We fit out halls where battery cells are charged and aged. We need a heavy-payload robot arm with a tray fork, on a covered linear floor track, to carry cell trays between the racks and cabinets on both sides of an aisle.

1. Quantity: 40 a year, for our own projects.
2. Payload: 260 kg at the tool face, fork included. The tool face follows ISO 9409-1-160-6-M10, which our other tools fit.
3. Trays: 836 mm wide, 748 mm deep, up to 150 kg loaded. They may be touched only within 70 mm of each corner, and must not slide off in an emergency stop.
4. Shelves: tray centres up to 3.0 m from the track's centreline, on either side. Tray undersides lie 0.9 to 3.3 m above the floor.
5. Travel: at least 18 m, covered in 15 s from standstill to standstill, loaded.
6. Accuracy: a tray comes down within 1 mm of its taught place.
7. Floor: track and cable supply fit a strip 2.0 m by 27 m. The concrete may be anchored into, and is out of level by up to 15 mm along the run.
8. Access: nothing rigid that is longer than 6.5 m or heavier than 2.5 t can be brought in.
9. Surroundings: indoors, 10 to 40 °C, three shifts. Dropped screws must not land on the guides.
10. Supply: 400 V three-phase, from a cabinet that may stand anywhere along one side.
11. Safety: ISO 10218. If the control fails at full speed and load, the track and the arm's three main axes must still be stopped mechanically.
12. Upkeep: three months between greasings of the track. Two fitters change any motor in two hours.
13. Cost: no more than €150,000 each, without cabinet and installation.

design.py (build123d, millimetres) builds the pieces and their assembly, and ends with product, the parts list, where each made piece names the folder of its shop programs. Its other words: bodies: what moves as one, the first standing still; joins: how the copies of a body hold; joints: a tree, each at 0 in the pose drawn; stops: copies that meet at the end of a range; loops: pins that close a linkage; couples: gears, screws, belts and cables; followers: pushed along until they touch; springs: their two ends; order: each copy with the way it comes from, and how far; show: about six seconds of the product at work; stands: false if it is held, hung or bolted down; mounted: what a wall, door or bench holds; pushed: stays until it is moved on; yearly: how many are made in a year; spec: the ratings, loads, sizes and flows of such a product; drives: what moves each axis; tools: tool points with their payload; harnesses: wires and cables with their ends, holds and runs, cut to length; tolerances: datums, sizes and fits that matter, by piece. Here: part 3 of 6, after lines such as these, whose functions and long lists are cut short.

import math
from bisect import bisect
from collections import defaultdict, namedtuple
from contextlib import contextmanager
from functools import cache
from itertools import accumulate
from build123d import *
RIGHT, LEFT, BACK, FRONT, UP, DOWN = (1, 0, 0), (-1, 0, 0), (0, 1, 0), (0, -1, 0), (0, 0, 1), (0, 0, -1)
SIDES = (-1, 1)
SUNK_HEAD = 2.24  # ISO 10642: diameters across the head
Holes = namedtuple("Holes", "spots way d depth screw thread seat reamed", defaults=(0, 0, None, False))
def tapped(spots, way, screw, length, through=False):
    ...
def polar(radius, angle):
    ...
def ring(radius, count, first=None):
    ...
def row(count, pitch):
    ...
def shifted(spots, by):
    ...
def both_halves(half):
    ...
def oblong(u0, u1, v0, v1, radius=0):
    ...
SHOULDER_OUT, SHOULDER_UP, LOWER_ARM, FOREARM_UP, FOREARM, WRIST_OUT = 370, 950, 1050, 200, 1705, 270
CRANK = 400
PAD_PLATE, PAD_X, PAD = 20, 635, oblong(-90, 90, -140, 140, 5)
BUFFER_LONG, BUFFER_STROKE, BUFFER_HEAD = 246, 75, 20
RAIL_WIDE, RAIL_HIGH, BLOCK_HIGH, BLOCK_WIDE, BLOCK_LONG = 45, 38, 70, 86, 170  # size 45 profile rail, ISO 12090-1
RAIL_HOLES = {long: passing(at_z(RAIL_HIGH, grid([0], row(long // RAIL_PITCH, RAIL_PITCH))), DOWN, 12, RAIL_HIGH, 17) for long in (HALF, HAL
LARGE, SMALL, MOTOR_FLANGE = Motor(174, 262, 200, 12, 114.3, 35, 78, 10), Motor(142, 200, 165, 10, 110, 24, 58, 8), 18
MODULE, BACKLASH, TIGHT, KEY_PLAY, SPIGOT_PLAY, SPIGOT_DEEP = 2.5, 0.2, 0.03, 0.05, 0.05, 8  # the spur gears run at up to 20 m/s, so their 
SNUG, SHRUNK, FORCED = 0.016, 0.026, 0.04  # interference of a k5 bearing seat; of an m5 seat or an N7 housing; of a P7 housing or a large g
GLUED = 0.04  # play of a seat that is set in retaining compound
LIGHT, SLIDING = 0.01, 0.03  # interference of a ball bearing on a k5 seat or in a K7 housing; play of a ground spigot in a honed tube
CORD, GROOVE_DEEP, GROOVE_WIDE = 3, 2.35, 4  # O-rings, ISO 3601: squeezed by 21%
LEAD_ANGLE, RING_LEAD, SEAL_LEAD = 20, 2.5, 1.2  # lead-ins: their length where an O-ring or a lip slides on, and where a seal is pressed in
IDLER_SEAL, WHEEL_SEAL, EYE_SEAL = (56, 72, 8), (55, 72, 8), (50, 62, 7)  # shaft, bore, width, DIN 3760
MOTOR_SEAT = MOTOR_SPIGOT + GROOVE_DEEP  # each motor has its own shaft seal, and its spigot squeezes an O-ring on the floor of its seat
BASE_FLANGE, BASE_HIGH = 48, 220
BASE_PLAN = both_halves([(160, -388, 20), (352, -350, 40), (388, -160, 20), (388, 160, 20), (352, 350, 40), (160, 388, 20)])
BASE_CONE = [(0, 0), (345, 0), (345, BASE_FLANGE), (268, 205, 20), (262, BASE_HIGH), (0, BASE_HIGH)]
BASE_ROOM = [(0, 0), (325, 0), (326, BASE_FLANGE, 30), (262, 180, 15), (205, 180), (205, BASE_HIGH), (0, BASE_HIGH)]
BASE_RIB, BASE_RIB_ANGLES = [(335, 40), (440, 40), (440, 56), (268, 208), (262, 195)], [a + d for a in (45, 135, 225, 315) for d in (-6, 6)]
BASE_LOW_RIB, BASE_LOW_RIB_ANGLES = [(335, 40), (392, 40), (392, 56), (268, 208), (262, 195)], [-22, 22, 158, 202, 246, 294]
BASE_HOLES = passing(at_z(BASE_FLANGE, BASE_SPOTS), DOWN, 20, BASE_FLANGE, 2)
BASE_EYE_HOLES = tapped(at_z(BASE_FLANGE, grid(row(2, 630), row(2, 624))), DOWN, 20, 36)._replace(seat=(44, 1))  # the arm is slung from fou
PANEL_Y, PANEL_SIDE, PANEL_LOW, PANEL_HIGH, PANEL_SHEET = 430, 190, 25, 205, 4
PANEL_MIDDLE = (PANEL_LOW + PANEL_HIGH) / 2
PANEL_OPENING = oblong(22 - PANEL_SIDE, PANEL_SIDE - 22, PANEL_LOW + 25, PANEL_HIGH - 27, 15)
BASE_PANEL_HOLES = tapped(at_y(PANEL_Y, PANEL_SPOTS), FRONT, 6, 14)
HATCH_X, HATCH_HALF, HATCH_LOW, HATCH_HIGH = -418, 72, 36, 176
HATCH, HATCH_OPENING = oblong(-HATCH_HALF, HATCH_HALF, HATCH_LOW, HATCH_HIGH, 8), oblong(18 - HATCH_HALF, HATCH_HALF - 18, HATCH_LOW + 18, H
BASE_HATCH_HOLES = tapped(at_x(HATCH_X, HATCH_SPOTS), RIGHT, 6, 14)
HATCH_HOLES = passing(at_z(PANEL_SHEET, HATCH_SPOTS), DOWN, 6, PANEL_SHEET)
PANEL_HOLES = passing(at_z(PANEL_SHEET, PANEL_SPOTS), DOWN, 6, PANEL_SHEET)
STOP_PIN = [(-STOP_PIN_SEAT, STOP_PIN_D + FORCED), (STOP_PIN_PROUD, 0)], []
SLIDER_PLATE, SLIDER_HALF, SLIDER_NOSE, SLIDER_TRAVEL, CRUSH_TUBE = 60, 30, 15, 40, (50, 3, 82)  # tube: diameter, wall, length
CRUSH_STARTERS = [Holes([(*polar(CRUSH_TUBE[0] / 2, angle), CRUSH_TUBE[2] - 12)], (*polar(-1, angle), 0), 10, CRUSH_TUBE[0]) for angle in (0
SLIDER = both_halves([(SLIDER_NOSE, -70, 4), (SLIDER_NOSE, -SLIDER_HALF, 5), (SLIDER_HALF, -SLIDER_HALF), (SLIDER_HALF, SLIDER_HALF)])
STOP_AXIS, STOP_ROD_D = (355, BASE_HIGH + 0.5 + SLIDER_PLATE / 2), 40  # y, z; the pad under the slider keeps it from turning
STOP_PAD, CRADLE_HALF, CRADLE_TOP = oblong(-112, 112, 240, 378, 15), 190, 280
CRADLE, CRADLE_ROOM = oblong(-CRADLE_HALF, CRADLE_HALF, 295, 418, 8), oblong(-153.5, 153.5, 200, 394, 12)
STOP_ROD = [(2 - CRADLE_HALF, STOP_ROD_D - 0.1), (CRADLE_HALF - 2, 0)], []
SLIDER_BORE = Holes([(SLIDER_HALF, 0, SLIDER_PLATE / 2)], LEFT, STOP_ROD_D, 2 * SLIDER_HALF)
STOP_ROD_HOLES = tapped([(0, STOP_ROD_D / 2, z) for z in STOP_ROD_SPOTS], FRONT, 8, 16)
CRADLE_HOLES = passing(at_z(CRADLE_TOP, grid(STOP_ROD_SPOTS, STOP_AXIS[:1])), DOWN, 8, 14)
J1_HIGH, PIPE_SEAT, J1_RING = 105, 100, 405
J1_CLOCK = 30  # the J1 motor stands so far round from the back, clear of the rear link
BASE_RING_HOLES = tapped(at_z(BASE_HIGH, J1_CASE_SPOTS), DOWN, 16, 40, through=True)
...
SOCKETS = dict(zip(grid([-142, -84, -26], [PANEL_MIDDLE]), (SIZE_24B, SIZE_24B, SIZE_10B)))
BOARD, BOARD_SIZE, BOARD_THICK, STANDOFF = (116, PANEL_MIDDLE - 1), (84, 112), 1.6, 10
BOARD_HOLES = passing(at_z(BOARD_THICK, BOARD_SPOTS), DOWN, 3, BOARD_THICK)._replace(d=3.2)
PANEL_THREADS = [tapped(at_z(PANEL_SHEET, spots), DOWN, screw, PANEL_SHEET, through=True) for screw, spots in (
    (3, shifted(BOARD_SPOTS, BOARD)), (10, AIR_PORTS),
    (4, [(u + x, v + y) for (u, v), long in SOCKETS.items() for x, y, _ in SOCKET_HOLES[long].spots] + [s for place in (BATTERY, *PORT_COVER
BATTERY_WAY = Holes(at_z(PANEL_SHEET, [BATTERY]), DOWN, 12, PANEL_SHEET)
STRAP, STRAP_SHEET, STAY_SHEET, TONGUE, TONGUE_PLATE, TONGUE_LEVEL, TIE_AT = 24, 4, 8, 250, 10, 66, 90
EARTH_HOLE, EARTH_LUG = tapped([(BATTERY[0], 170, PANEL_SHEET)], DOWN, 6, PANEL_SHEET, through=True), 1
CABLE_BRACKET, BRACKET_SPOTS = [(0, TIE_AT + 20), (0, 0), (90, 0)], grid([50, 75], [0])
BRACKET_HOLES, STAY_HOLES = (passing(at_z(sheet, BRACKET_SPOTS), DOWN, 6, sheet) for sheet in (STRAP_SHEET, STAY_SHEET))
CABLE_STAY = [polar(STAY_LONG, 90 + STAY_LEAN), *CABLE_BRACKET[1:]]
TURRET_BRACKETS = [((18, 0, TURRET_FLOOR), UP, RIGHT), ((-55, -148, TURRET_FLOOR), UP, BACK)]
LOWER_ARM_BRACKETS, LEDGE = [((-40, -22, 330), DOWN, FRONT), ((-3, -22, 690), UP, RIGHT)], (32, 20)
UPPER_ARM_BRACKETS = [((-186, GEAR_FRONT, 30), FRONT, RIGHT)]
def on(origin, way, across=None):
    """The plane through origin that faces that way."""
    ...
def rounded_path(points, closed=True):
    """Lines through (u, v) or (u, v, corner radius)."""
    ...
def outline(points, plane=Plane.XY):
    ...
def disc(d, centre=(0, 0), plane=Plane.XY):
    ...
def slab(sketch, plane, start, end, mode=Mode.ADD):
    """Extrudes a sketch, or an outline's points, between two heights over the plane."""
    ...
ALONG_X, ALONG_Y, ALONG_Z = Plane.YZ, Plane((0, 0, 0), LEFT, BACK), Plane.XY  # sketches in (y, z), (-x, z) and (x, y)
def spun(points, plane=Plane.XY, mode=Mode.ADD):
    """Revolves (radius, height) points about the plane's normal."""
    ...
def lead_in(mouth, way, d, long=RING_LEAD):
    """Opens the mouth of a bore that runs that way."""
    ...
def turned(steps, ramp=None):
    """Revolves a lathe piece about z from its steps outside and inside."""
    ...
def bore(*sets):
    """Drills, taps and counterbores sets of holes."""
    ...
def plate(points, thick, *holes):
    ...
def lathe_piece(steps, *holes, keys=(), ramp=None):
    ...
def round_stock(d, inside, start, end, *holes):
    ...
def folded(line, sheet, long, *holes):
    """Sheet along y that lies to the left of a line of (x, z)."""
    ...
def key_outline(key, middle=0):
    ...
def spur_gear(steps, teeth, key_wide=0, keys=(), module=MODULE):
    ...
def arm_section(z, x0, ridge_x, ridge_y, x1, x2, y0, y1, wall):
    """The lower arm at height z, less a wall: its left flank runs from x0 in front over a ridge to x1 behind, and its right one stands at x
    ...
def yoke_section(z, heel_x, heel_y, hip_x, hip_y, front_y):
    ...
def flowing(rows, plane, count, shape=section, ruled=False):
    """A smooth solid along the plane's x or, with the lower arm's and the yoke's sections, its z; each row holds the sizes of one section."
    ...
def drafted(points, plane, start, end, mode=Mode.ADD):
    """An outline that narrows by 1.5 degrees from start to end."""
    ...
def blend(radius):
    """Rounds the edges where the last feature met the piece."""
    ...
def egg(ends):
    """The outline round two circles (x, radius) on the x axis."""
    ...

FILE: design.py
# ================================================================ base and turret
@cache
def base_outside():
    with BuildPart() as base:
        drafted(BASE_PLAN, ALONG_Z, 0, BASE_FLANGE)
        spun(BASE_CONE)
        for rib, angles in ((BASE_RIB, BASE_RIB_ANGLES), (BASE_LOW_RIB, BASE_LOW_RIB_ANGLES)):
            with BuildPart(mode=Mode.PRIVATE) as web:
                slab(rib, Plane.XZ, -12, 12)
                slab(both_halves([(11, 0), (5, BASE_HIGH)]), ALONG_X, 0, 500, Mode.INTERSECT)
            add([web.part.rotate(Axis.Z, angle) for angle in angles])
        drafted(oblong(-PANEL_SIDE - 8, PANEL_SIDE + 8, 180, PANEL_Y - 4, 12), ALONG_Z, 0, PANEL_HIGH + 4)  # connector box
        blend(6)
        slab(oblong(-PANEL_SIDE, PANEL_SIDE, PANEL_LOW, PANEL_HIGH, 8), ALONG_Y, PANEL_Y - 20, PANEL_Y)
        drafted(oblong(HATCH_X + 4, -200, -HATCH_HALF - 8, HATCH_HALF + 8, 8), ALONG_Z, 0, HATCH_HIGH + 4)
        blend(4)
        slab(HATCH, ALONG_X, HATCH_X, HATCH_X + 20)
        with BuildPart(mode=Mode.PRIVATE) as cradle:
            drafted(CRADLE, ALONG_Z, PANEL_HIGH, CRADLE_TOP)
            drafted(CRADLE_ROOM, ALONG_Z, CRADLE_TOP, PANEL_HIGH + 4, Mode.SUBTRACT)
            fillet([e for e in cradle.edges().filter_by_position(Axis.Z, PANEL_HIGH + 3, PANEL_HIGH + 5) if e.center().Y > CRADLE[0][1] + 5], 5)
        add(cradle.part)
        drafted(STOP_PAD, ALONG_Z, PANEL_HIGH, BASE_HIGH)
        for side in SIDES:  # pads under the J1 zero mark
            drafted(oblong(side * 68 - 32, side * 68 + 32, -362, -240, 12), ALONG_Z, 0, 160)
        drafted(oblong(-100, 100, -335, -220, 12), ALONG_Z, 0, 185)
    return base.part


@cache
def base_room():
    with BuildPart() as room:
        spun(BASE_ROOM)
        slab(PANEL_OPENING, ALONG_Y, 150, PANEL_Y)
        slab(HATCH_OPENING, ALONG_X, HATCH_X, -150)
    return room.part


@cache
def base_casting():
    with BuildPart() as base:
        add(base_outside())
        add(base_room(), mode=Mode.SUBTRACT)
    return base.part


@cache
def make_base():
    with BuildPart() as base:
        add(base_casting())
        slab(disc(STOP_ROD_D, STOP_AXIS), ALONG_X, -CRADLE_HALF, CRADLE_HALF, Mode.SUBTRACT)
        bore(BASE_HOLES, BASE_EYE_HOLES, BASE_RING_HOLES, BASE_PANEL_HOLES, BASE_HATCH_HOLES, CRADLE_HOLES)
    return base.part


@cache
def make_hatch_lid():
    return plate(HATCH, PANEL_SHEET, HATCH_HOLES)


@cache
def make_stop_slider():
    return plate(SLIDER, SLIDER_PLATE, SLIDER_BORE)


@cache
def make_crush_tube():
    d, wall, long = CRUSH_TUBE
    return round_stock(d, d - 2 * wall, 0, long, *CRUSH_STARTERS)


@cache
def make_stop_pin():
    return lathe_piece(STOP_PIN)


@cache
def make_stop_rod():
    return lathe_piece(STOP_ROD, STOP_ROD_HOLES)


@cache
def make_connector_panel():
    with BuildPart() as panel:
        with BuildSketch():
            with Locations((0, PANEL_MIDDLE)):
                RectangleRounded(2 * PANEL_SIDE, PANEL_HIGH - PANEL_LOW, 8)
            for spot, long in SOCKETS.items():
                with Locations(spot):
                    RectangleRounded(36, long - 7, 3, mode=Mode.SUBTRACT)
        extrude(amount=PANEL_SHEET)
        bore(PANEL_HOLES, BATTERY_WAY, EARTH_HOLE, *PANEL_THREADS)
    return panel.part


@cache
def make_panel_tongue():
    return plate(oblong(-STRAP / 2, STRAP / 2, 0, TONGUE), TONGUE_PLATE)


@cache
def make_shelf_tongue():
    return plate(oblong(-TONGUE, 0, -STRAP / 2, STRAP / 2), TONGUE_PLATE)


@cache
def make_junction_board():
    return plate(oblong(*row(2, BOARD_SIZE[0]), *row(2, BOARD_SIZE[1])), BOARD_THICK, BOARD_HOLES)


@cache
def make_cable_bracket():
    return folded(CABLE_BRACKET, STRAP_SHEET, STRAP, BRACKET_HOLES)


@cache
def make_cable_stay():
    return folded(CABLE_STAY, STAY_SHEET, STRAP, STAY_HOLES)


@cache
def make_centre_gear():
    return spur_gear(CENTRE_GEAR, J1_WHEEL, 10)


@cache
def make_j1_pinion():
    return spur_gear(J1_PINION_BLANK, J1_PINION, LARGE.key)


@cache
def make_pinion_cap():
    with BuildPart() as cap:
        turned(PINION_CAP)
        with Locations(*PINION_CAP_HOLE.spots):
            CounterSinkHole(PINION_CAP_HOLE.d / 2, PINION_CAP_SINK / 2, counter_sink_angle=90)
    return cap.part


@cache
def make_cable_pipe():
    return lathe_piece(CABLE_PIPE, ramp=0)


def turret_hull(inset, edge):
    """The turret's faceted skin, or the skin of its room."""
    centre = Vector(-SHOULDER_OUT, SHOULDER_UP)
    front, rear = (Vector(*corner) - centre for corner in (TURRET_CHIN[-1], TURRET_CHIN[0]))
    touch = lambda v, way: math.degrees(math.atan2(v.Y, v.X) + way * math.acos((CHEEK_R - 4) / v.length))
    arch = [centre + Vector(*polar(CHEEK_R - 4, angle)) for angle in (touch(front, -1), 120, touch(rear, 1))]
    side_view = Wire([*rounded_path([tuple(arch[2])[:2], *TURRET_CHIN, tuple(arch[0])[:2]], closed=False), Edge.make_three_point_arc(*arch)])
    with BuildPart() as hull:
        slab(Face(side_view.offset_2d(-inset) if inset else side_view), ALONG_X, inset + 4 - CHEEK_OUT, CHEEK_OUT - 4 - inset)
        for corners in (TURRET_FACET, TURRET_CORNER):
            for side in SIDES:
                a, b, c = (Vector(side * x, y, z) for x, y, z in corners)
                split(bisect_by=Plane(a, z_dir=(b - a).cross(c - a) * side).offset(-inset), keep=Keep.BOTTOM)
        if inset:
            sole = [Vector(0, y, z) for y, z in TURRET_CHIN[1:]]
            for a, b in zip(sole, sole[1:]):
                split(bisect_by=Plane(a, z_dir=(b - a).cross(Vector(RIGHT))).offset(TURRET_SOLE), keep=Keep.TOP)
        fillet([e for e in hull.edges() if not (e.geom_type == GeomType.LINE and abs(e.tangent_at().X) > 0.99 and e.center().Z > 800)], edge)
    return hull.part


def stop_plane(x):
    """The seat of a J2 buffer on the turret's lip."""
    out, down = polar(STOP_RADIUS, STOP_ANGLE)
    return on((x, -SHOULDER_OUT - out, SHOULDER_UP - down), (0, -down, out))


@cache
def turret_casting():
    shoulder = (-SHOULDER_OUT, SHOULDER_UP)
    with BuildPart() as room:
        add(turret_hull(TURRET_WALL, 10))
        slab(LIP_BEAM, ALONG_X, -CHEEK_OUT, CHEEK_OUT, Mode.SUBTRACT)
    with BuildPart() as turret:
        add(turret_hull(0, 20))
        for side in SIDES:
            slab([(side * p[0], *p[1:]) for p in TURRET_RIB], ALONG_Y, 5, 35)
            blend(6)
            for y, z in LIFT_SPOTS:  # bosses for the fork-lift brackets
                slab(oblong(y - 28, y + 28, z - 28, z + 28, 10), ALONG_X, side * (CHEEK_OUT - 12), side * LIFT_X)
                blend(6)
        slab(TURRET_LUG, ALONG_Z, LUG_UNDER, 345)
        blend(12)
        for ledge in (LUG_LIP, LUG_MARK):
            slab(ledge, ALONG_Z, LUG_UNDER, LUG_UNDER + LUG_LIP_THICK)
        slab(disc(22, (0, 374)), ALONG_Y, -445, -390)  # boss of the grease drain
        add(room.part, mode=Mode.SUBTRACT)
        slab(oblong(-CHEEK_IN, CHEEK_IN, TURRET_LIP, 1400, 70), ALONG_Y, -700, 400, Mode.SUBTRACT)
        blend(6)
        for side in SIDES:
            spun([(0, CHEEK_IN - 2), (CHEEK_R, CHEEK_IN - 2, 8), (CHEEK_R, CHEEK_OUT, 8), (0, CHEEK_OUT)], on((0, *shoulder), (side, 0, 0)))
        for x, y, z in MARK_HOLES.spots:  # seats of the J2 zero mark
            slab(disc(26, (-x, z)), ALONG_Y, y, y + 15)
            blend(3)
        slab(disc(CHEEK_BORE, shoulder), ALONG_X, -CHEEK_OUT, CHEEK_OUT, Mode.SUBTRACT)
        slab(disc(CHEEK_BORE + 6, shoulder), ALONG_X, CHEEK_SEAT - CHEEK_OUT, CHEEK_OUT - CHEEK_SEAT, Mode.SUBTRACT)
        spun([(0, TURRET_UNDER), (212, TURRET_UNDER), (212, TURRET_FLOOR, 10), (0, TURRET_FLOOR)])  # floor on the J1 carrier
        blend(6)
        slab(oblong(-94, 94, -92, 92, 15), on((*J1_MOTOR, 0), UP, (*polar(1, J1_CLOCK), 0)), 340, J1_PAD_LEVEL)
        blend(3)
        for d, spot in ((J1_COLLAR, J1_MOTOR), *((J1_BOSS, spot[:2]) for spot in TURRET_MOTOR_HOLES.spots)):
            slab(disc(d, spot), ALONG_Z, J1_PAD_LEVEL, J1_MOTOR_LEVEL)
        slab(disc(256), ALONG_Z, TURRET_UNDER, GEAR_ROOF, Mode.SUBTRACT)  # gear room
        slab(disc(J1_WAY, J1_MOTOR), ALONG_Z, TURRET_UNDER, J1_MOTOR_LEVEL, Mode.SUBTRACT)
        slab(disc(LARGE.spigot + SPIGOT_PLAY, J1_MOTOR), ALONG_Z, J1_MOTOR_LEVEL - MOTOR_SEAT, J1_MOTOR_LEVEL, Mode.SUBTRACT)
        slab(disc(PIPE_SEAT), ALONG_Z, TURRET_UNDER, TURRET_FLOOR, Mode.SUBTRACT)
        for x in STOP_PLACES:
            slab(oblong(-33, 33, -60, 28, 8), stop_plane(x), -45, 0)
        slab([(-574, TURRET_LIP - 2), (-562, 552), (-490, 575), (-480, TURRET_LIP - 2)], ALONG_X, -112, 40)
        for x in POST_PLACES:
            slab(shifted([(0, 560), (-30, 420), (CRANK_POST + 30, 360), (CRANK_POST, 560), (CRANK_POST, CRANK_STOP[2] + 24), (0, CRANK_STOP[2] + 24)], (CRANK_STOP[1], 0)),
                 ALONG_X, x - 30, x + 30)
        slab(TURRET_WINDOW, ALONG_Y, -600, -500, Mode.SUBTRACT)
        blend(6)
        slab(disc(PORT_D, TURRET_PORT), ALONG_X, -CHEEK_OUT, CHEEK_OUT, Mode.SUBTRACT)
    return turret.part


def bracket_holes(seats):
    return [tapped([tuple(on(*seat).from_local_coords(spot)) for spot in BRACKET_SPOTS], tuple(-Vector(seat[1])), 6, 8) for seat in seats]


def turret_holes():
    stops = [stop_plane(x) for x in STOP_PLACES]
    return [TURRET_FLOOR_HOLES, TURRET_MOTOR_HOLES, TURRET_GREASE, TURRET_BOX_HOLES, MARK_HOLES, *CHEEK_HOLES, *LIFT_HOLES, *bracket_holes(TURRET_BRACKETS),
            tapped([tuple(s.origin) for s in stops], tuple(-stops[0].z_dir), 10, 16), *(tapped([spot], tuple(-Vector(way)), 10, 16) for spot, way in POST_BUFFERS)]


@cache
def make_turret():
    with BuildPart() as turret:
        add(turret_casting())
        bore(DOG_SEAT, *turret_holes())
    return turret.part


def rear_mouth(grown=0):
    high, wide = (size / 2 + grown for size in REAR_MOUTH_SIZE)
    return Pos(*REAR_MOUTH) * outline(oblong(-high, high, -wide, wide, high))


@cache
def make_rear_box():
    with BuildPart() as box:
        add(folded(REAR_BOX[:3], REAR_BOX_SHEET, REAR_BOX_LONG, REAR_BOX_HOLES))
        slab(rear_mouth(), ALONG_Z, 0, REAR_BOX_SHEET, Mode.SUBTRACT)
    return box.part


@cache
def make_rear_box_lid():
    return folded(REAR_BOX_LID, REAR_BOX_SHEET, REAR_BOX_LONG)


@cache
def make_rear_box_bar():
    return plate(REAR_BAR, REAR_BAR_PLATE, REAR_BAR_HOLES)


@cache
def make_rear_box_end():
    return plate([(*p, 6) for p in REAR_BOX], REAR_BOX_SHEET, REAR_END_HOLES)


@cache
def make_rear_box_stay():
    with BuildPart() as stay:
        Box(REAR_STAY, REAR_STAY, REAR_BOX_LONG)
        bore(*REAR_STAY_HOLES)
    return stay.part


@cache
def make_rear_box_tongue():
    return plate(REAR_TONGUE, STRAP_SHEET)


@cache
def motor_flange_outside():
    with BuildPart() as flange:
        spun([(0, 0), (FLANGE_R, 0), (FLANGE_R - 1, FLANGE_RIM, 3), (190, FLANGE_RIM, 10), (172, FLANGE_HUB, 8), (0, FLANGE_HUB)])
        drafted(oblong(-FLANGE_PAD / 2, FLANGE_PAD / 2, -FLANGE_PAD / 2, FLANGE_PAD / 2, 20), ALONG_Z, FLANGE_RIM, FLANGE_HIGH)
        blend(6)
        for side in SIDES:  # the same flange serves both cheeks, so it has two bosses for the balancer's pin
            drafted(disc(72, (0, side * BALANCER_UP)), ALONG_Z, 10, FLANGE_BOSS)
            blend(6)
    return flange.part


@cache
def motor_flange_casting():
    inside, outside, high = FLANGE_SPIGOT
    with BuildPart() as flange:
        add([motor_flange_outside(), round_stock(outside, inside, -high, 0)])
        spun(FLANGE_ROOM, mode=Mode.SUBTRACT)
    return flange.part


@cache
def make_motor_flange():
    with BuildPart() as flange:
        add(motor_flange_casting())
        slab(disc(J2_PILOT), ALONG_Z, 0, J2_PILOT_SEAT, Mode.SUBTRACT)
        lead_in((0, 0, 0), UP, J2_PILOT)
        slab(disc(LARGE.spigot + SPIGOT_PLAY), ALONG_Z, FLANGE_HIGH - MOTOR_SEAT, FLANGE_HIGH, Mode.SUBTRACT)
        for side in SIDES:
            slab(disc(ANCHOR_SEAT, (0, side * BALANCER_UP)), ALONG_Z, ANCHOR_FLOOR, FLANGE_BOSS, Mode.SUBTRACT)
        bore(FLANGE_RIM_HOLES, FLANGE_HUB_HOLES, FLANGE_MOTOR_HOLES, FLANGE_GREASE, ANCHOR_HOLES)
    return flange.part


def end_thread(steps, top=True):
    """The M12 thread in a pin's end that holds its cap."""
    return tapped([(0, 0, steps[0][-1 if top else 0][0])], DOWN if top else UP, 12, 22)


@cache
def make_anchor_pin():
    return lathe_piece(ANCHOR_PIN, end_thread(ANCHOR_PIN), ANCHOR_THREAD)


# ================================================================ lower arm, crank and link
def lower_arm_skin(wall):
    return flowing([(*sizes, wall) for sizes in LOWER_ARM_ROWS], Plane.XY, 12, arm_section, ruled=wall > 0)


def scoop(wall):
    """The hollow in the lower arm's front, grown by a wall."""
    rows = [(z - wall / 2, -SCOOP_HALF - wall, SCOOP_HALF + wall, -y - wall, 2 * SCOOP_DEEP - y, 2, fullness, SCOOP_DEEP - y) for z, y, fullness in SCOOP_ROWS]
    return flowing(rows, Plane((0, 0, 0), UP, FRONT), 8)


def cheek_sweep(wall):
    """What the turret's left cheek takes of the lower arm's flank, grown by a wall."""
    rear, front = (Vector(*polar(FLARE_CLEAR + wall, angle)) for angle in FLARE_ANGLES)
    tip = rear + Vector(*polar(500, FLARE_ANGLES[0] - 90))
    side_view = Wire([Edge.make_three_point_arc(front, polar(FLARE_CLEAR + wall, 180), rear), *rounded_path([tuple(rear)[:2], tuple(tip)[:2], (tip.X, -800), tuple(front)[:2]], closed=False)])
    with BuildPart() as swept:
        slab(Face(side_view), ALONG_X, -400, wall - FLARE_IN)
        fillet(swept.faces().sort_by(Axis.X)[-1].edges(), 30 + wall)
    return swept.part


def fork_gap(wall):
    """The gap between the lower arm's ears, grown by a wall."""
    side_view = outline([*CROTCH_ROOF, (110, 1400), (-260, 1400)]).outer_wire()
    with BuildPart() as gap:
        slab(Face(side_view.offset_2d(wall, Kind.INTERSECTION) if wall else side_view), ALONG_X, -EAR_IN - wall, EAR_IN + wall)
        fillet(gap.edges().filter_by(Axis.X, reverse=True), 25 + wall)
    return gap.part


def arm_buffer_seats():
    folded_crank = Vector(FOLD_BUFFER_X, CRANK, CRANK_BOSS / 2 + STOP_LONG), Vector(DOWN)
    return [on(*(v.rotate(Axis.X, FOLDED) for v in folded_crank)), on((LINK_X, polar(CRANK, STRETCHED)[0] - LINK_HALF - STOP_LONG, STRETCH_BUFFER_UP), BACK)]


def arm_buffer_holes():
    return [tapped([tuple(seat.origin)], tuple(-seat.z_dir), 10, 16) for seat in arm_buffer_seats()]

@cache
def lower_arm_casting():
    with BuildPart() as room:
        add(lower_arm_skin(LOWER_ARM_WALL))
        slab(both_halves([(300, -100), (300, 850), (125, CROTCH - 20), (125, 1000)]), ALONG_Y, -400, 200, Mode.INTERSECT)
        add(scoop(LOWER_ARM_WALL), mode=Mode.SUBTRACT)
        add(cheek_sweep(LOWER_ARM_WALL), mode=Mode.SUBTRACT)
        add(fork_gap(LOWER_ARM_WALL), mode=Mode.SUBTRACT)
        slab(disc(CRANK_SWEEP + 2 * LOWER_ARM_WALL), ALONG_X, HUB_FACE - LOWER_ARM_WALL, 200, Mode.SUBTRACT)
        for seat in LOWER_ARM_BRACKETS:  # ledges for the cable brackets
            slab(oblong(36, 350, -LEDGE[0] / 2, LEDGE[0] / 2), on(*seat), -LEDGE[1], 0, Mode.SUBTRACT)
    with BuildPart() as horn:
        slab(LOWER_ARM_HORN, ALONG_X, 14 - EAR_OUT, -EAR_IN - 2)
        fillet(horn.edges().filter_by(Axis.X, reverse=True).filter_by_position(Axis.Z, LOWER_ARM, 1400), 8)
    with BuildPart() as ear_rooms:  # ears and horn are cored out round the pins' bosses
        for side in SIDES:
            slab([(side * x, z, r) for x, z, r in PRONG_ROOM], ALONG_Y, -78, 62)
            slab(disc(2 * (EAR_R - LOWER_ARM_WALL), (0, LOWER_ARM)), ALONG_X, side * (EAR_IN + 16), side * (EAR_OUT - 32))
        slab(HORN_ROOM, ALONG_X, 28 - EAR_OUT, -EAR_IN - 14)
        slab(disc(EAR_BOSS, (0, LOWER_ARM)), ALONG_X, -EAR_OUT, EAR_OUT, Mode.SUBTRACT)
    with BuildPart() as arm:
        add(lower_arm_skin(0))
        add(cheek_sweep(0), mode=Mode.SUBTRACT)
        blend(8)
        slab(LOWER_ARM_PAD, ALONG_X, -124, 54)
        blend(12)
        slab(disc(26, LOWER_ARM_PEG), ALONG_X, -180, -244)
        blend(6)
        add(scoop(0), mode=Mode.SUBTRACT)
        blend(30)
        add(room.part, mode=Mode.SUBTRACT)
        slab([(-330, -75), (200, 90), (200, -120), (-330, -120)], ALONG_X, -200, 200, Mode.SUBTRACT)  # open foot
        spun([(0, DISC_X - DISC_THICK), (DISC_R - 6, DISC_X - DISC_THICK), (DISC_R, DISC_X - DISC_THICK + 6), (DISC_R, DISC_X - 3), (DISC_R - 3, DISC_X), (0, DISC_X)], on((0, 0, 0), LEFT))
        for side in SIDES:
            spun([(0, EAR_IN - 10), (EAR_R, EAR_IN - 10), (EAR_R, EAR_OUT, 12), (0, EAR_OUT)], on((0, 0, LOWER_ARM), (side, 0, 0)))
        add(horn.part)
        add(ear_rooms.part, mode=Mode.SUBTRACT)
        add(fork_gap(0), mode=Mode.SUBTRACT)
        slab(CROTCH_WINDOW, ALONG_X, -110, 110, Mode.SUBTRACT)
        for seat in arm_buffer_seats():
            slab(disc(STOP_D + 6), seat, -36, 0)
        slab(disc(2 * ARM_CHEEK_R).split(Plane.YZ.offset(HUB_R - 40), Keep.BOTTOM), ALONG_X, ARM_CHEEK_IN, CRANK_IN)
        slab(disc(2 * HUB_R), ALONG_X, HUB_IN, CRANK_IN)
        slab(disc(CRANK_SWEEP), ALONG_X, HUB_FACE, 200, Mode.SUBTRACT)
        slab(disc(HUB_BEARING[1] - 12), ALONG_X, HUB_IN, HUB_FACE, Mode.SUBTRACT)
        slab(disc(HUB_BEARING[1] - SHRUNK), ALONG_X, HUB_FACE - HUB_BEARING[2], HUB_FACE, Mode.SUBTRACT)
        slab(BACK_LUG, ALONG_X, 4 - DISC_X, DISC_THICK - DISC_X)
        slab(MARK_LUG, ALONG_X, 4 - DISC_X, 20 - DISC_X)
        slab(disc(J2_SPIGOT), ALONG_X, -DISC_X, SPIGOT_DEEP - DISC_X, Mode.SUBTRACT)
        spun(DISC_DISH, on((-DISC_X, 0, 0), RIGHT), Mode.SUBTRACT)
        slab(disc(ELBOW_SEAT, (0, LOWER_ARM)), ALONG_X, -EAR_OUT, EAR_OUT, Mode.SUBTRACT)
        slab(disc(ELBOW_SEAT + 5, (0, LOWER_ARM)), ALONG_X, EAR_SEAT - EAR_OUT, EAR_OUT - EAR_SEAT, Mode.SUBTRACT)
    return arm.part


@cache
def make_lower_arm():
    with BuildPart() as arm:
        add(lower_arm_casting())
        bore(DISC_HOLES, *EAR_HOLES, *arm_buffer_holes(), *bracket_holes(LOWER_ARM_BRACKETS))
    return arm.part


@cache
def crank_outside():
    with BuildPart() as crank:
        drafted(disc(2 * DISC_R), ALONG_X, DISC_X, CRANK_IN + 5)
        drafted(CRANK_ARM, ALONG_X, DISC_X, CRANK_IN + 15)
        blend(6)
        drafted(CRANK_LUG, ALONG_X, DISC_X, CRANK_IN + 2)
        drafted(CRANK_STEP, ALONG_X, DISC_X, CRANK_IN - 1)
        drafted(disc(CRANK_BOSS, (CRANK, 0)), ALONG_X, DISC_X, CRANK_IN)
        blend(12)
    return crank.part


@cache
def crank_casting():
    with BuildPart() as crank:
        add(crank_outside())
        spun(CRANK_STUB, on((0, 0, 0), RIGHT))
        spun(DISC_DISH, on((DISC_X, 0, 0), LEFT), Mode.SUBTRACT)
        slab(disc(CRANK_WAY), ALONG_X, 0, DISC_X, Mode.SUBTRACT)
    return crank.part


@cache
def make_crank():
    with BuildPart() as crank:
        add(crank_casting())
        slab(disc(J2_SPIGOT), ALONG_X, DISC_X - SPIGOT_DEEP, DISC_X, Mode.SUBTRACT)
        slab(disc(LINK_SEAT, (CRANK, 0)), ALONG_X, CRANK_IN, DISC_X, Mode.SUBTRACT)
        bore(CRANK_HOLES, LINK_PIN_THREADS["Link pin"])
    return crank.part


@cache
def link_outside():
    with BuildPart() as link:
        for side in SIDES:
            drafted(oblong(-LINK_HALF, LINK_HALF, 0, LOWER_ARM), ALONG_X, 0, side * 25)
            for z in (0, LOWER_ARM):
                drafted(disc(2 * LINK_EYE, (0, z)), ALONG_X, 0, side * LINK_THICK / 2)
            drafted(oblong(-22, 22, 90, LOWER_ARM - 90, 20), ALONG_X, side * 25, side * 9, Mode.SUBTRACT)
    return link.part


@cache
def make_rear_link():
    with BuildPart() as link:
        add(link_outside())
        for z in (0, LOWER_ARM):
            slab(disc(LINK_BEARING[1] - 8, (0, z)), ALONG_X, -LINK_THICK / 2, LINK_THICK / 2, Mode.SUBTRACT)
            for side in SIDES:
                slab(disc(LINK_BEARING.outside - FORCED, (0, z)), ALONG_X, side * (LINK_THICK / 2 - LINK_BEARING[2]), side * LINK_THICK / 2, Mode.SUBTRACT)
        bore(*LINK_GREASE)
    return link.part


@cache
def make_elbow_pin():
    return lathe_piece(ELBOW_PIN, ELBOW_PIN_HOLES, end_thread(ELBOW_PIN))


def flanged_link_pin(name):
    with BuildPart() as pin:
        turned(LINK_PINS[name])
        fillet(pin.edges().filter_by(GeomType.CIRCLE).filter_by_position(Axis.Z, LINK_SHOULDER - 0.1, LINK_SHOULDER + 0.1).sort_by(SortBy.RADIUS)[0], LINK_ROOT)
        bore(LINK_PIN_HOLES[name], end_thread(LINK_PINS[name], top=False))
    return pin.part


@cache
def make_link_pin():
    return flanged_link_pin("Link pin")


@cache
def make_upper_link_pin():
    return flanged_link_pin("Upper link pin")


@cache
def make_pin_cap():
    return lathe_piece(PIN_CAP)


@cache
def make_link_cap():
    return lathe_piece(LINK_CAP)


@cache
def make_link_sleeve():
    return lathe_piece(LINK_SLEEVE)


# ================================================================ balancers
@cache
def make_can_tube():
    return round_stock(CAN_D, CAN_BORE, 0, CAN_TUBE)


@cache
def make_can_head():
    return lathe_piece(CAN_HEAD)


@cache
def make_can_ring():
    return lathe_piece(CAN_RING, CAN_RING_HOLES)


@cache
def make_can_cap():
    return lathe_piece(CAN_CAP, CAN_CAP_HOLES, CAN_CAP_THREADS, CAN_VENT)


@cache
def make_rod_gland():
    return lathe_piece(GLAND, GLAND_HOLES)


@cache
def make_piston():
    return lathe_piece(PISTON)


@cache
def make_piston_rod():
    return round_stock(ROD_D, 0, 0, ROD_LONG, *ROD_HOLES)


def faced_eye(points, *holes):
    deep = (EYE_PLATE - EYE_WIDE) / 2
    with BuildPart() as eye:
        slab(points, ALONG_Z, 0, EYE_PLATE)
        for z in (0, EYE_PLATE - deep):  # faces for the thrust washers
            slab(disc(EYE_FACING), ALONG_Z, z, z + deep, Mode.SUBTRACT)
        bore(EYE_BORE, *holes)
    return eye.part


@cache
def make_can_eye():
    return faced_eye(CAN_EYE, CAN_EYE_GREASE)


@cache
def make_rod_eye():
    return faced_eye(ROD_EYE, ROD_EYE_HOLE, ROD_EYE_GREASE)


@cache
def make_can_peg():
    with BuildPart() as peg:
        slab(disc(PEG_D), ALONG_Z, -PEG_D, PEG_LONG)
        split(bisect_by=Plane.XY.rotated((0, -PEG_ANGLE, 0)))
    return peg.part


@cache
def make_lifting_tab():
    return plate(TAB, TAB_PLATE, TAB_HOLE)


@cache
def make_outer_spring():
    wire, outside = SPRINGS["Outer spring"][:2]
    return round_stock(outside, outside - 2 * wire, 0, SPRING_FITTED)


@cache
def make_inner_spring():
    wire, outside = SPRINGS["Inner spring"][:2]
    return round_stock(outside, outside - 2 * wire, 0, SPRING_FITTED - 2 * SPRING_STEPS["Inner spring"])


# ================================================================ upper arm
LENGTHWISE = Plane((0, 0, 0), BACK, UP)


def upper_arm_skin(wall):
    return flowing([(y, wall - half, half - wall, z0 + wall, z1 - wall, 2, n, FOREARM_UP) for y, half, z0, z1, n in UPPER_ARM_ROWS], LENGTHWISE, 24)


@cache
def upper_arm_casting():
    axis = (0, FOREARM_UP)
    with BuildPart() as keel:
        slab(KEEL, ALONG_X, CLEVIS_IN, 200)
        fillet(keel.edges().group_by(Axis.X)[0].filter_by_position(Axis.Z, 30, 200), 30)
        slab(disc(2 * SLEEVE_WAY[1][0] + 40, (CRANK, 0)), ALONG_X, -200, CLEVIS_IN)
    with BuildPart() as room:
        add(upper_arm_skin(UPPER_ARM_WALL))
        slab(oblong(-200, 200, -100, 400), ALONG_Y, NOSE_Y + 70, GEAR_FLOOR - 22, Mode.INTERSECT)
        add(keel.part, mode=Mode.SUBTRACT)
        for side in SIDES:
            slab(disc(2 * EAR_R - 20), ALONG_X, side * WINDOW_HALF, side * 200, Mode.SUBTRACT)
    with BuildPart() as clevis:
        slab(CLEVIS_PLAN, ALONG_Z, -100, 200)
        slab(CLEVIS_BOSS, ALONG_X, CLEVIS_GAP[1], CLEVIS_OUT - 3)
        blend(20)
        slab(CLEVIS_SIDE, ALONG_X, CLEVIS_IN, CLEVIS_OUT, Mode.INTERSECT)
        fillet([e for e in clevis.faces().sort_by(Axis.Z)[-1].edges().filter_by(Axis.X, reverse=True) if e.center().X > 0], 15)
    with BuildPart() as gap:
        slab(CLEVIS_ROOM, ALONG_X, *CLEVIS_GAP)
        fillet([e for e in gap.edges().filter_by(Axis.X, reverse=True) if e.center().Z > -60], CLEVIS_ROOT)
    with BuildPart() as arm:
        add(upper_arm_skin(0))
        split(bisect_by=ALONG_Y.offset(GEAR_FRONT), keep=Keep.BOTTOM)
        add(clevis.part)
        fillet(edges(Select.NEW).filter_by_position(Axis.Y, 0, GEAR_FRONT - 1), CLEVIS_ROOT)
        spun(FOREARM_COLLAR, on((0, NOSE_Y, FOREARM_UP), BACK))
        spun([(0, -ELBOW_HALF), (EAR_R, -ELBOW_HALF, 12), (EAR_R, ELBOW_HALF, 12), (0, ELBOW_HALF)], on((0, 0, 0), RIGHT))
        blend(12)
        slab(GEAR_CASE, ALONG_Y, GEAR_FRONT, GEAR_FACE)
        slab(disc(2 * LINK_EYE - 2, (CRANK, 0)), ALONG_X, CLEVIS_OUT - 3, CLEVIS_OUT)  # facing for the pin's flange
        for y, top in ARM_PADS:
            slab(oblong(-42, 42, y - 15, y + 15, 12), ALONG_Z, top - 25, top)
            blend(6)
        slab(oblong(-42, 42, -1190, -1160, 12), ALONG_Z, 68, 95)
        blend(6)
        slab(oblong(SIDE_BOX_Y - 80, SIDE_BOX_Y + 80, FOREARM_UP, FOREARM_UP + 40, 12), ALONG_X, SIDE_BOX_X, -115)
        blend(6)
        add(room.part, mode=Mode.SUBTRACT)
        slab(disc(J4_SPIGOT, axis), ALONG_Y, NOSE_Y, NOSE_Y + NOSE_SEAT, Mode.SUBTRACT)
        slab(disc(J4_SPIGOT - 14, axis), ALONG_Y, NOSE_Y, NOSE_Y + 80, Mode.SUBTRACT)
        slab(oblong(-WINDOW_HALF - 2, WINDOW_HALF + 2, -230, 230, 40), ALONG_Z, -150, EAR_R, Mode.SUBTRACT)  # cable window
        add(gap.part, mode=Mode.SUBTRACT)
        spun(SLEEVE_WAY, on((CLEVIS_IN, CRANK, 0), LEFT), Mode.SUBTRACT)
        slab(disc(LINK_SEAT, (CRANK, 0)), ALONG_X, CLEVIS_IN, CLEVIS_OUT, Mode.SUBTRACT)
        bore(Holes(ELBOW_GREASE.spots, tuple(-Vector(ELBOW_GREASE.way)), 20, 15))  # pockets for the nipples
        for side in SIDES:
            slab(disc(ELBOW_BEARING.outside - 14), ALONG_X, side * ELBOW_WALL, side * ELBOW_HALF, Mode.SUBTRACT)
            slab(disc(ELBOW_BEARING.outside - 2 * FORCED), ALONG_X, side * (ELBOW_HALF - ELBOW_BEARING[2]), side * EAR_IN, Mode.SUBTRACT)  # still tight when warm
        for d, place in GEAR_ROOMS:
            slab(disc(d, place), ALONG_Y, GEAR_FLOOR, GEAR_FACE, Mode.SUBTRACT)
        slab(disc(J4_BEARING[1] + GLUED, axis), ALONG_Y, GEAR_FLOOR - J4_BEARING[2], GEAR_FLOOR, Mode.SUBTRACT)
        slab(disc(J4_BEARING[1] - 7, axis), ALONG_Y, GEAR_FLOOR - 30, GEAR_FLOOR, Mode.SUBTRACT)
    return arm.part


@cache
def make_upper_arm():
    with BuildPart() as arm:
        add(upper_arm_casting())
        bore(*UPPER_ARM_HOLES, *bracket_holes(UPPER_ARM_BRACKETS))
    return arm.part


@cache
def make_motor_plate():
    with BuildPart() as lid:
        slab(GEAR_CASE, ALONG_Z, 0, MOTOR_PLATE)
        for place, way in zip(MOTOR_SPOTS, SHAFT_WAYS):
            slab(disc(SMALL.spigot + SPIGOT_PLAY, place), ALONG_Z, MOTOR_PLATE - MOTOR_SEAT, MOTOR_PLATE, Mode.SUBTRACT)
            slab(disc(way, place), ALONG_Z, 0, MOTOR_PLATE, Mode.SUBTRACT)
        slab(disc(J5_BEARING[1] + GLUED, WRIST_MOTORS[2]), ALONG_Z, 0, J5_BEARING[2], Mode.SUBTRACT)
        bore(MOTOR_PLATE_HOLES, MOTOR_PLATE_THREADS, MOTOR_PLATE_GREASE, MOTOR_PLATE_DOWELS)
    return lid.part


@cache
def make_side_box():
    return folded(SIDE_BOX, SIDE_BOX_SHEET, SIDE_BOX_LONG, SIDE_BOX_HOLES, SIDE_BOX_ACCESS)


@cache
def make_side_box_end():
    return plate([(*p, 4) for p in SIDE_BOX_END], SIDE_BOX_SHEET)


@cache
def make_j4_wheel():
    start, wide, d = J4_WHEEL_GROOVE
    with BuildPart() as wheel:
        add(spur_gear(J4_WHEEL, WRIST_WHEEL, keys=J4_WHEEL_KEYS))
        spun(oblong(d / 2, d, start, start + wide), mode=Mode.SUBTRACT)
    return wheel.part


@cache
def make_j5_wheel():
    return spur_gear(J5_WHEEL, WRIST_WHEEL, keys=J5_WHEEL_KEYS)


@cache
def make_j4_pinion():
    return spur_gear(J4_PINION, WRIST_PINION, SMALL.key)


@cache
def make_j5_pinion():
    return spur_gear(J5_PINION, WRIST_PINION, SMALL.key)


def tube_sizes(name):
    """Outside and bore of a drive tube; the inner two are ground for their steady bearings."""
    d, wall = TUBES[name][:2]
    return d - STEADY_PLAY * (name != "J4 tube"), d - 2 * wall


def drive_tube(name, seat, deep=TUBE_SEAT_LONG):
    """A tube that slides on two spigots, with a seat and a slot for the key at each end."""
    d, _, front, rear, slot = TUBES[name]
    with BuildPart() as tube:
        add(round_stock(*tube_sizes(name), 0, rear - front))
        for end in (0, rear - front):
            slab(disc(seat), ALONG_Z, end - deep, end + deep, Mode.SUBTRACT)
            slab(key_outline((LONG_KEY[0] + KEY_PLAY, 0, 2 * slot), end), ALONG_X, 0, d, Mode.SUBTRACT)
    return tube.part


@cache
def make_j4_tube():
    return drive_tube("J4 tube", J4_TUBE_SEAT)


@cache
def make_j5_tube():
    return drive_tube("J5 tube", J5_TUBE_SEAT)


@cache
def make_j6_tube():
    return drive_tube("J6 tube", J6_TUBE_SEATS[0].d, J6_TUBE_SEATS[0].depth + 1.1)

# ================================================================ wrist
@cache
def wrist_housing_casting():
    with BuildPart() as housing:
        add(flowing([(y, -half, half, *rest, 0) for y, half, *rest in NECK_ROWS], LENGTHWISE, 10))
        spun(NOSE)
        blend(6)
        spun([(0, NECK_END - NECK_FLANGE), (111, NECK_END - NECK_FLANGE, 5), (111, NECK_END), (0, NECK_END)], on((0, 0, 0), BACK))
        blend(5)
        slab(oblong(-10, 10, 130, 170, 8), ALONG_Z, NECK_GREASE.spots[0][2], -50)
        with BuildSketch():  # pockets for the carrier's screws
            for middle, spots in J5_CLUSTER_SPOTS.items():
                SlotArc(Edge.make_three_point_arc(spots[0], polar(J5_CLUSTER_R, middle), spots[-1]), NOSE_POCKET)
        extrude(amount=NOSE_TOP - NOSE_FLOOR, mode=Mode.SUBTRACT)
        slab(disc(MITRE_ROOM), ALONG_Z, MITRE_FLOOR, NOSE_TOP - J5_PILOT_SEAT, Mode.SUBTRACT)  # room for the mitre gears
        slab(disc(J5_PILOT), ALONG_Z, 0, NOSE_TOP, Mode.SUBTRACT)
        slab(disc(IDLER_SEAL[1]), ALONG_Z, NOSE_UNDER, NOSE_UNDER + IDLER_SEAL[2], Mode.SUBTRACT)
        slab(disc(NOSE_WAY), ALONG_Z, NOSE_UNDER, 0, Mode.SUBTRACT)
        slab(disc(NECK_WAY), ALONG_Y, 0, NECK_END, Mode.SUBTRACT)
        slab(disc(NECK_SEAT), ALONG_Y, NECK_SHOULDER, NECK_END, Mode.SUBTRACT)
        bore(Holes(NECK_HOLES.spots, BACK, *NECK_HOLES.seat))  # pockets for the screw heads
    return housing.part


@cache
def make_wrist_housing():
    with BuildPart() as housing:
        add(wrist_housing_casting())
        lead_in((0, 0, NOSE_UNDER), UP, IDLER_SEAL[1], SEAL_LEAD)
        lead_in((0, 0, NOSE_TOP), DOWN, J5_PILOT)
        bore(NECK_HOLES, NOSE_HOLES, NECK_GREASE)
    return housing.part


@cache
def yoke_casting():
    with BuildPart() as gear_case:
        loft([ALONG_Z.offset(z) * egg(ends) for z, ends in ((YOKE_UNDER, OVAL), (YOKE_UNDER + OVAL_RIM, OVAL), (-YOKE_GAP, OVAL_WAIST))], ruled=True)
        fillet(gear_case.edges().filter_by_position(Axis.Z, YOKE_UNDER + OVAL_RIM - 1, YOKE_UNDER + OVAL_RIM + 1), 20)
    with BuildPart() as yoke:
        add(flowing(YOKE_ROWS, Plane.XY, 10, yoke_section))
        split(bisect_by=ALONG_X.offset(J6_FACE), keep=Keep.BOTTOM)
        fillet([e for e in yoke.faces().sort_by(Axis.Z)[-1].edges() if abs(e.center().Y) > 1], 10)
        add(gear_case.part)
        blend(6)
        spun([(0, RING_UNDER), (RING_R, RING_UNDER, 8), (RING_R, J5_FACE), (0, J5_FACE)])
        spun(YOKE_SWEEP, mode=Mode.SUBTRACT)
        for side in SIDES:
            slab([(-x, *rest) for x, *rest in YOKE_RECESS], ALONG_Y, side * RECESS_FLOOR, side * RING_R, Mode.SUBTRACT)
        for x, teeth in ((0, IDLER_WHEEL), (IDLER_X, IDLER_PINION)):
            slab(disc(MODULE * teeth + 11, (x, 0)), ALONG_Z, YOKE_UNDER, -IDLER_SEAT[1], Mode.SUBTRACT)
            slab(disc(IDLER_BEARING[1] - LIGHT, (x, 0)), ALONG_Z, -IDLER_SEAT[1], -IDLER_SEAT[0], Mode.SUBTRACT)
            slab(disc(IDLER_WAY, (x, 0)), ALONG_Z, -IDLER_SEAT[0], IDLER_ROOF, Mode.SUBTRACT)
        slab(disc(60), ALONG_X, IDLER_X + 5, J6_FACE, Mode.SUBTRACT)
        slab(disc(J6_SPIGOT), ALONG_X, J6_FACE - J6_SEAT, J6_FACE, Mode.SUBTRACT)
    return yoke.part


@cache
def make_yoke():
    with BuildPart() as yoke:
        add(yoke_casting())
        lead_in((0, 0, J5_FACE), DOWN, J5_SPIGOT, SEAL_LEAD)
        lead_in((J6_FACE, 0, 0), LEFT, J6_SPIGOT)
        bore(RING_HOLES, *YOKE_THREADS, KEEPER_THREADS, *YOKE_GREASE)
    return yoke.part


@cache
def make_j5_cover():
    return lathe_piece(J5_COVER, J5_COVER_HOLES, J5_COVER_PLUG)


@cache
def make_oval_cover():
    return plate(egg(OVAL), OVAL_PLATE, OVAL_HOLES, OVAL_GREASE)


@cache
def make_quill():
    return lathe_piece(QUILL, keys=QUILL_KEYS)


@cache
def make_spindle():
    start, wide, d = SPINDLE_GROOVE
    with BuildPart() as spindle:
        add(lathe_piece(SPINDLE, IDLER_HOLE, keys=SPINDLE_KEYS))
        spun(oblong(d / 2, d, start, start + wide), mode=Mode.SUBTRACT)
    return spindle.part


@cache
def make_neck_spacer():
    return lathe_piece(NECK_SPACER)


@cache
def make_idler_shaft():
    return lathe_piece(IDLER_SHAFT, IDLER_HOLE, keys=IDLER_KEYS, ramp=IDLER_LAND[0])


@cache
def make_idler_wheel():
    return spur_gear(IDLER_GEARS[IDLER_WHEEL], IDLER_WHEEL, SHORT_KEY[0])


@cache
def make_idler_pinion():
    return spur_gear(IDLER_GEARS[IDLER_PINION], IDLER_PINION, SHORT_KEY[0])


@cache
def make_tool_flange():
    return lathe_piece(TOOL_FLANGE, TOOL_FLANGE_HOLES, TOOL_FLANGE_THREADS, TOOL_FLANGE_DOWEL)


# ================================================================ fork
@cache
def make_fork_adapter():
    return plate(ADAPTER, ADAPTER_PLATE, ADAPTER_HOLES, ADAPTER_FRAME_HOLES, ADAPTER_DOWEL)


@cache
def make_fork_frame():
    with BuildPart() as frame:
        with BuildSketch():
            Rectangle(FRAME_WIDE, FRAME_HIGH)
            for x, y, wide, high in FRAME_WINDOWS:
                with Locations((x, y)):
                    RectangleRounded(wide, high, WINDOW_CORNER, mode=Mode.SUBTRACT)
        extrude(amount=FRAME_THICK)
        bore(*FRAME_THREADS)
    return frame.part


@cache
def make_fork_stile():
    with BuildPart() as stile:
        slab([(TINE_TOP, 0), (FRAME_HIGH / 2, 0), (FRAME_HIGH / 2, STILE_DEEP, STILE_CORNER), (TINE_TOP, STILE_DEEP)], ALONG_X, *row(2, FORK_BAR))
        bore(STILE_HOLES[1])
    return stile.part


@cache
def make_tine():
    return plate(oblong(-FORK_BAR / 2, FORK_BAR / 2, -FRAME_HIGH / 2, TINE_TOP), TINE_LONG, TINE_HOLES)


@cache
def make_brace():
    wide, high = BRACE_BAR
    slope = math.tan(math.radians(BRACE_SLOPE))
    return plate([(0, 0), (BRACE_LAND, 0), (BRACE_RUN, (BRACE_RUN - BRACE_LAND) * slope), (BRACE_RUN, (BRACE_RUN - BRACE_LAND) * slope + high), (0, high - BRACE_LAND * slope, 5)], wide)


@cache
def make_tray_rest():
    (long, high), (face, start, top) = REST_END_LIP, REST_SIDE_LIP
    with BuildPart() as rest:
        slab([(0, 0), (0, REST_LONG), (REST_FLOOR, REST_LONG), (REST_FLOOR, long), (high - REST_BEVEL, long), (high, long - REST_BEVEL), (high, 0)], ALONG_X, *REST_SIDES)
        slab([(face, 0), (REST_SIDES[1], 0), (REST_SIDES[1], top), (face + REST_BEVEL, top), (face, top - REST_BEVEL)], ALONG_Z, start, REST_LONG)
        bore(*REST_HOLES)
    return rest.part


@cache
def make_mirrored_tray_rest():
    with BuildPart() as rest:
        mirror(make_tray_rest(), Plane.YZ)
    return rest.part


# ================================================================ bought parts
# Seals, bushes, drawn cups, keys and dowels have their nominal sizes, without the press allowance that they are sold with
# Socket screws are class 12.9, set with medium thread locker; plugs, motor flanges, motor plate and oval cover are closed with liquid gasket. Neither is drawn
SOCKET_HEAD = {3: (5.5, 2.5), 4: (7, 3), 5: (8.5, 4), 6: (10, 5), 8: (13, 6), 10: (16, 8), 12: (18, 10), 16: (24, 14), 20: (30, 17)}  # ISO 4762: head, key
HEXAGON = {8: (13, 5.3, 6.8), 16: (24, 10, 14.8), 20: (30, 12.5, 18)}  # ISO 4017, ISO 4032: across flats, head, nut
SHIM_OUTSIDE = {65: 85, 70: 90}  # DIN 988


@cache
def make_screw(d, long):
    head, key = SOCKET_HEAD[d]
    with BuildPart() as screw:
        spun([(0, -long), (d / 2, -long), (d / 2, 0), (head / 2, 0), (head / 2, d), (0, d)])
        slab(ring(key / math.sqrt(3), 6), ALONG_Z, 0.45 * d, d, Mode.SUBTRACT)
    return screw.part


@cache
def make_button_screw(d, long):
    with BuildPart() as screw:
        spun([(0, -long), (d / 2, -long), (d / 2, 0), (0.875 * d, 0), (0.875 * d, 0.1 * d), (0.7 * d, 0.35 * d), (0.42 * d, 0.55 * d), (0, 0.55 * d)])
        slab(ring(d / 1.5 / math.sqrt(3), 6), ALONG_Z, 0.2 * d, d, Mode.SUBTRACT)
    return screw.part


@cache
def make_countersunk_screw(d, long):
    rim = SUNK_HEAD * d / 2
    with BuildPart() as screw:
        spun([(0, -long), (d / 2, -long), (d / 2, d / 2 - rim), (rim, 0), (0, 0)])
        slab(ring(d / 1.6 / math.sqrt(3), 6), ALONG_Z, -0.4 * d, 0, Mode.SUBTRACT)
    return screw.part


@cache
def make_bolt(d, long):
    with BuildPart() as bolt:
        slab(disc(d), ALONG_Z, -long, 0)
        slab(ring(HEXAGON[d][0] / math.sqrt(3), 6, 0), ALONG_Z, 0, HEXAGON[d][1])
    return bolt.part


@cache
def make_nut(d):
    return plate(ring(HEXAGON[d][0] / math.sqrt(3), 6, 0), HEXAGON[d][2], Holes([(0, 0, 0)], UP, d, HEXAGON[d][2]))


@cache
def make_anchor():
    """The part of a chemical anchor that stands above the floor, with its nut."""
    with BuildPart() as anchor:
        slab(disc(16), ALONG_Z, -PAD_PLATE, 24)
        slab(ring(HEXAGON[16][0] / math.sqrt(3), 6, 0), ALONG_Z, 0, HEXAGON[16][2])
    return anchor.part


@cache
def make_stud(long):
    return round_stock(20, 0, -long, 0)


@cache
def make_dowel(d, long):
    return round_stock(d, 0, 0, long)


@cache
def make_key(key):
    with BuildPart() as piece:
        slab(key_outline(key), ALONG_X, 0, key[1])
    return piece.part


@cache
def make_ring(bearing, outer):
    """The rolling elements are drawn as a band on the inner ring."""
    inside, outside, wide = bearing
    middle, play = (inside + outside) / 4, 0.04 * outer
    band = (outside - inside) / 12
    race = [(middle - band + play, 0), (middle - band + play, wide / 4 - play), (middle + band + play, wide / 4 - play)]
    seat = (outside if outer else inside) / 2
    with BuildPart() as piece:
        spun([(seat, 0), *race, *((r, wide - z) for r, z in race[::-1]), (seat, wide)])
    return piece.part


@cache
def make_rest_sleeve():
    return round_stock(REST_SLEEVE[0] + 0.08, REST_SLEEVE[1], 0, REST_SLEEVE[2])


@cache
def make_thrust_washer():
    return round_stock(42, NEEDLE_BEARING[0] + 0.1, 0, 0.95)


@cache
def make_thrust_bearing():
    """The needles and their cage are drawn as a band between the races."""
    inside, outside, wide = THRUST_BEARING
    r0, r1, top = inside / 2 + 0.05, outside / 2 - 0.1, wide - 0.05
    with BuildPart() as piece:
        spun([(r0, 0), (r1, 0), (r1, THRUST_RACE), (r1 - 0.5, THRUST_RACE), (r1 - 0.5, top - THRUST_RACE), (r1, top - THRUST_RACE), (r1, top), (r0, top)])
    return piece.part


@cache
def make_eye_washer():
    return round_stock(EYE_WASHER[1], EYE_WASHER[0] + 0.2, 0, EYE_WASHER[2])


def open_ring(outside, thick, groove):
    with BuildPart() as clip:
        with BuildSketch():
            Circle(outside / 2)
            Circle(groove[2] / 2, mode=Mode.SUBTRACT)
            Rectangle(outside, 3, align=(Align.MIN, Align.CENTER), mode=Mode.SUBTRACT)
        extrude(amount=thick)
    return clip.part


@cache
def make_circlip():
    return open_ring(*CIRCLIP, SPINDLE_GROOVE)


@cache
def make_snap_ring():
    return open_ring(*SNAP_RING, J4_WHEEL_GROOVE)


@cache
def make_washer():
    return round_stock(*HARD_WASHER[:2], 0, HARD_WASHER[2])


@cache
def make_shield(b, corner=0.05):
    rim = b.outside / 2 - 1
    with BuildPart() as shield:
        spun([(b.bore / 2 + corner, b.wide), (rim - SHIELD, b.wide), (rim - SHIELD, b.cup + 0.05), (rim, b.cup + 0.05), (rim, b.wide + SHIELD), (b.bore / 2 + corner, b.wide + SHIELD)])
    return shield.part


@cache
def make_cushion(bearing):
    _, d, wide = bearing
    ends = (-CUSHION_LIP, wide + CUSHION_LIP)
    return lathe_piece(([(ends[0], d + 2 * CUSHION), (ends[1], 0)], [(ends[0], d - CUSHION_LIP), (0, d + GLUED), (wide, d - CUSHION_LIP), (ends[1], 0)]))


@cache
def make_shim(b):
    return round_stock(SHIM_OUTSIDE[b.bore], b.bore + 0.1, 0, SHIM)


@cache
def make_o_ring(inside):
    with BuildPart() as seal:
        Torus((inside + CORD) / 2, CORD / 2)
    return seal.part


@cache
def make_grease_plug():
    with BuildPart() as plug:
        slab(disc(6), ALONG_Z, -6, 0)
        slab(ring(3 / math.sqrt(3), 6), ALONG_Z, -3, 0, Mode.SUBTRACT)
    return plug.part


@cache
def make_spindle_bearing_cage():
    inside, outside, wide = NEEDLE_BEARING
    return round_stock((inside + 2 * outside) / 3, inside + 0.06, wide / 4, 3 * wide / 4)


@cache
def make_cup(b):
    slope = math.tan(math.radians(b.angle))
    with BuildPart() as cup:
        spun([(0.04 - b.apex * slope, 0), (b.outside / 2, 0, 1.5), (b.outside / 2, b.cup), (0.04 + (b.cup - b.apex) * slope, b.cup)])
    return cup.part


@cache
def make_cone(b):
    half = math.radians(b.angle - b.lean)  # the roller's own taper
    slope, long = math.tan(math.radians(b.lean) - half), 0.68 * b.cone
    low, high = b.wide - 0.87 * b.cone, b.wide - 0.19 * b.cone  # the raceway lies between two ribs
    r_low, r_high = (low - b.apex) * slope + 0.05, (high - b.apex) * slope + 0.05
    cage, flare = (b.bore + b.outside) / 4 + 0.2 * b.roller, 0.41 * b.cone * math.tan(math.radians(b.lean))
    with BuildPart() as cone:
        with Locations((0, 0, (low + high) / 2)):
            Cone(cage - flare, cage + flare, 0.82 * b.cone)
            Cone(cage - flare - 0.12 * b.roller, cage + flare - 0.12 * b.roller, 0.82 * b.cone, mode=Mode.SUBTRACT)
        with Locations(*[Rot(0, 0, 360 * k / ROLLERS) * Pos(0, 0, b.apex) * Rot(0, b.lean, 0) * Pos(0, 0, b.reach) for k in range(ROLLERS)]):
            Cone((b.reach - long / 2) * math.tan(half), (b.reach + long / 2) * math.tan(half), long)
        spun([(b.bore / 2, b.wide - b.cone), (r_low + 0.12 * b.roller, b.wide - b.cone), (r_low + 0.12 * b.roller, low), (r_low, low), (r_high, high),
              (r_high + 0.35 * b.roller, high), (r_high + 0.35 * b.roller, b.wide), (b.bore / 2, b.wide, b.corner)])
    return cone.part


@cache
def make_gear_washer():
    return round_stock(WASHER[1], WASHER[0], 0, WASHER[2])


@cache
def make_seal(size):
    shaft, seat, wide = size
    with BuildPart() as seal:
        spun([(shaft / 2, 0), (shaft / 2 + 3, 0), (shaft / 2 + 3, wide - 2), (seat / 2 - 2, wide - 2), (seat / 2 - 2, 0), (seat / 2, 0), (seat / 2, wide), (shaft / 2 + 1, wide), (shaft / 2, 2)])
    return seal.part


@cache
def make_grease_nipple():
    with BuildPart() as nipple:
        spun([(0, -5), (3, -5), (3, 3), (2, 6), (3.2, 8), (2, 11), (0, 11)])
        slab(ring(4.6, 6), ALONG_Z, 0, 3)
    return nipple.part


@cache
def make_rod_bush():
    return round_stock(ROD_D + 4, ROD_D + 0.1, 0, 50)


@cache
def make_arm_buffer():
    with BuildPart() as buffer:
        spun([(0, -12), (5, -12), (5, 0), (STOP_D / 2, 0), (STOP_D / 2, STOP_LONG, 5), (0, STOP_LONG)])
    return buffer.part


@cache
def make_track_buffer():
    """Cylinder, rod and head in one, at full length"""
    head = BUFFER_LONG - BUFFER_HEAD
    return lathe_piece(([(-12, 12), (0, 45), (head - BUFFER_STROKE, 14), (head, 38), (BUFFER_LONG, 0)], []))


@cache
def make_eye_bolt():
    with BuildPart() as eye:  # DIN 580 M20
        spun([(0, -30), (10, -30), (10, 0), (20, 0), (20, 8), (12, 16), (0, 16)])
        with Locations(Plane.XZ * Pos(0, 38)):
            Torus(28, 8)
    return eye.part


def rail_section(play=0):
    half = RAIL_WIDE / 2 + play
    return both_halves([(half, 0), (half, 12), (half - 6, 18), (half - 6, 23 - play), (half, 29 - play), (half, RAIL_HIGH + play)])


@cache
def make_guide_rail(long):
    with BuildPart() as rail:
        slab(rail_section(), ALONG_Y, -long / 2, long / 2)
        bore(RAIL_HOLES[long])
    return rail.part
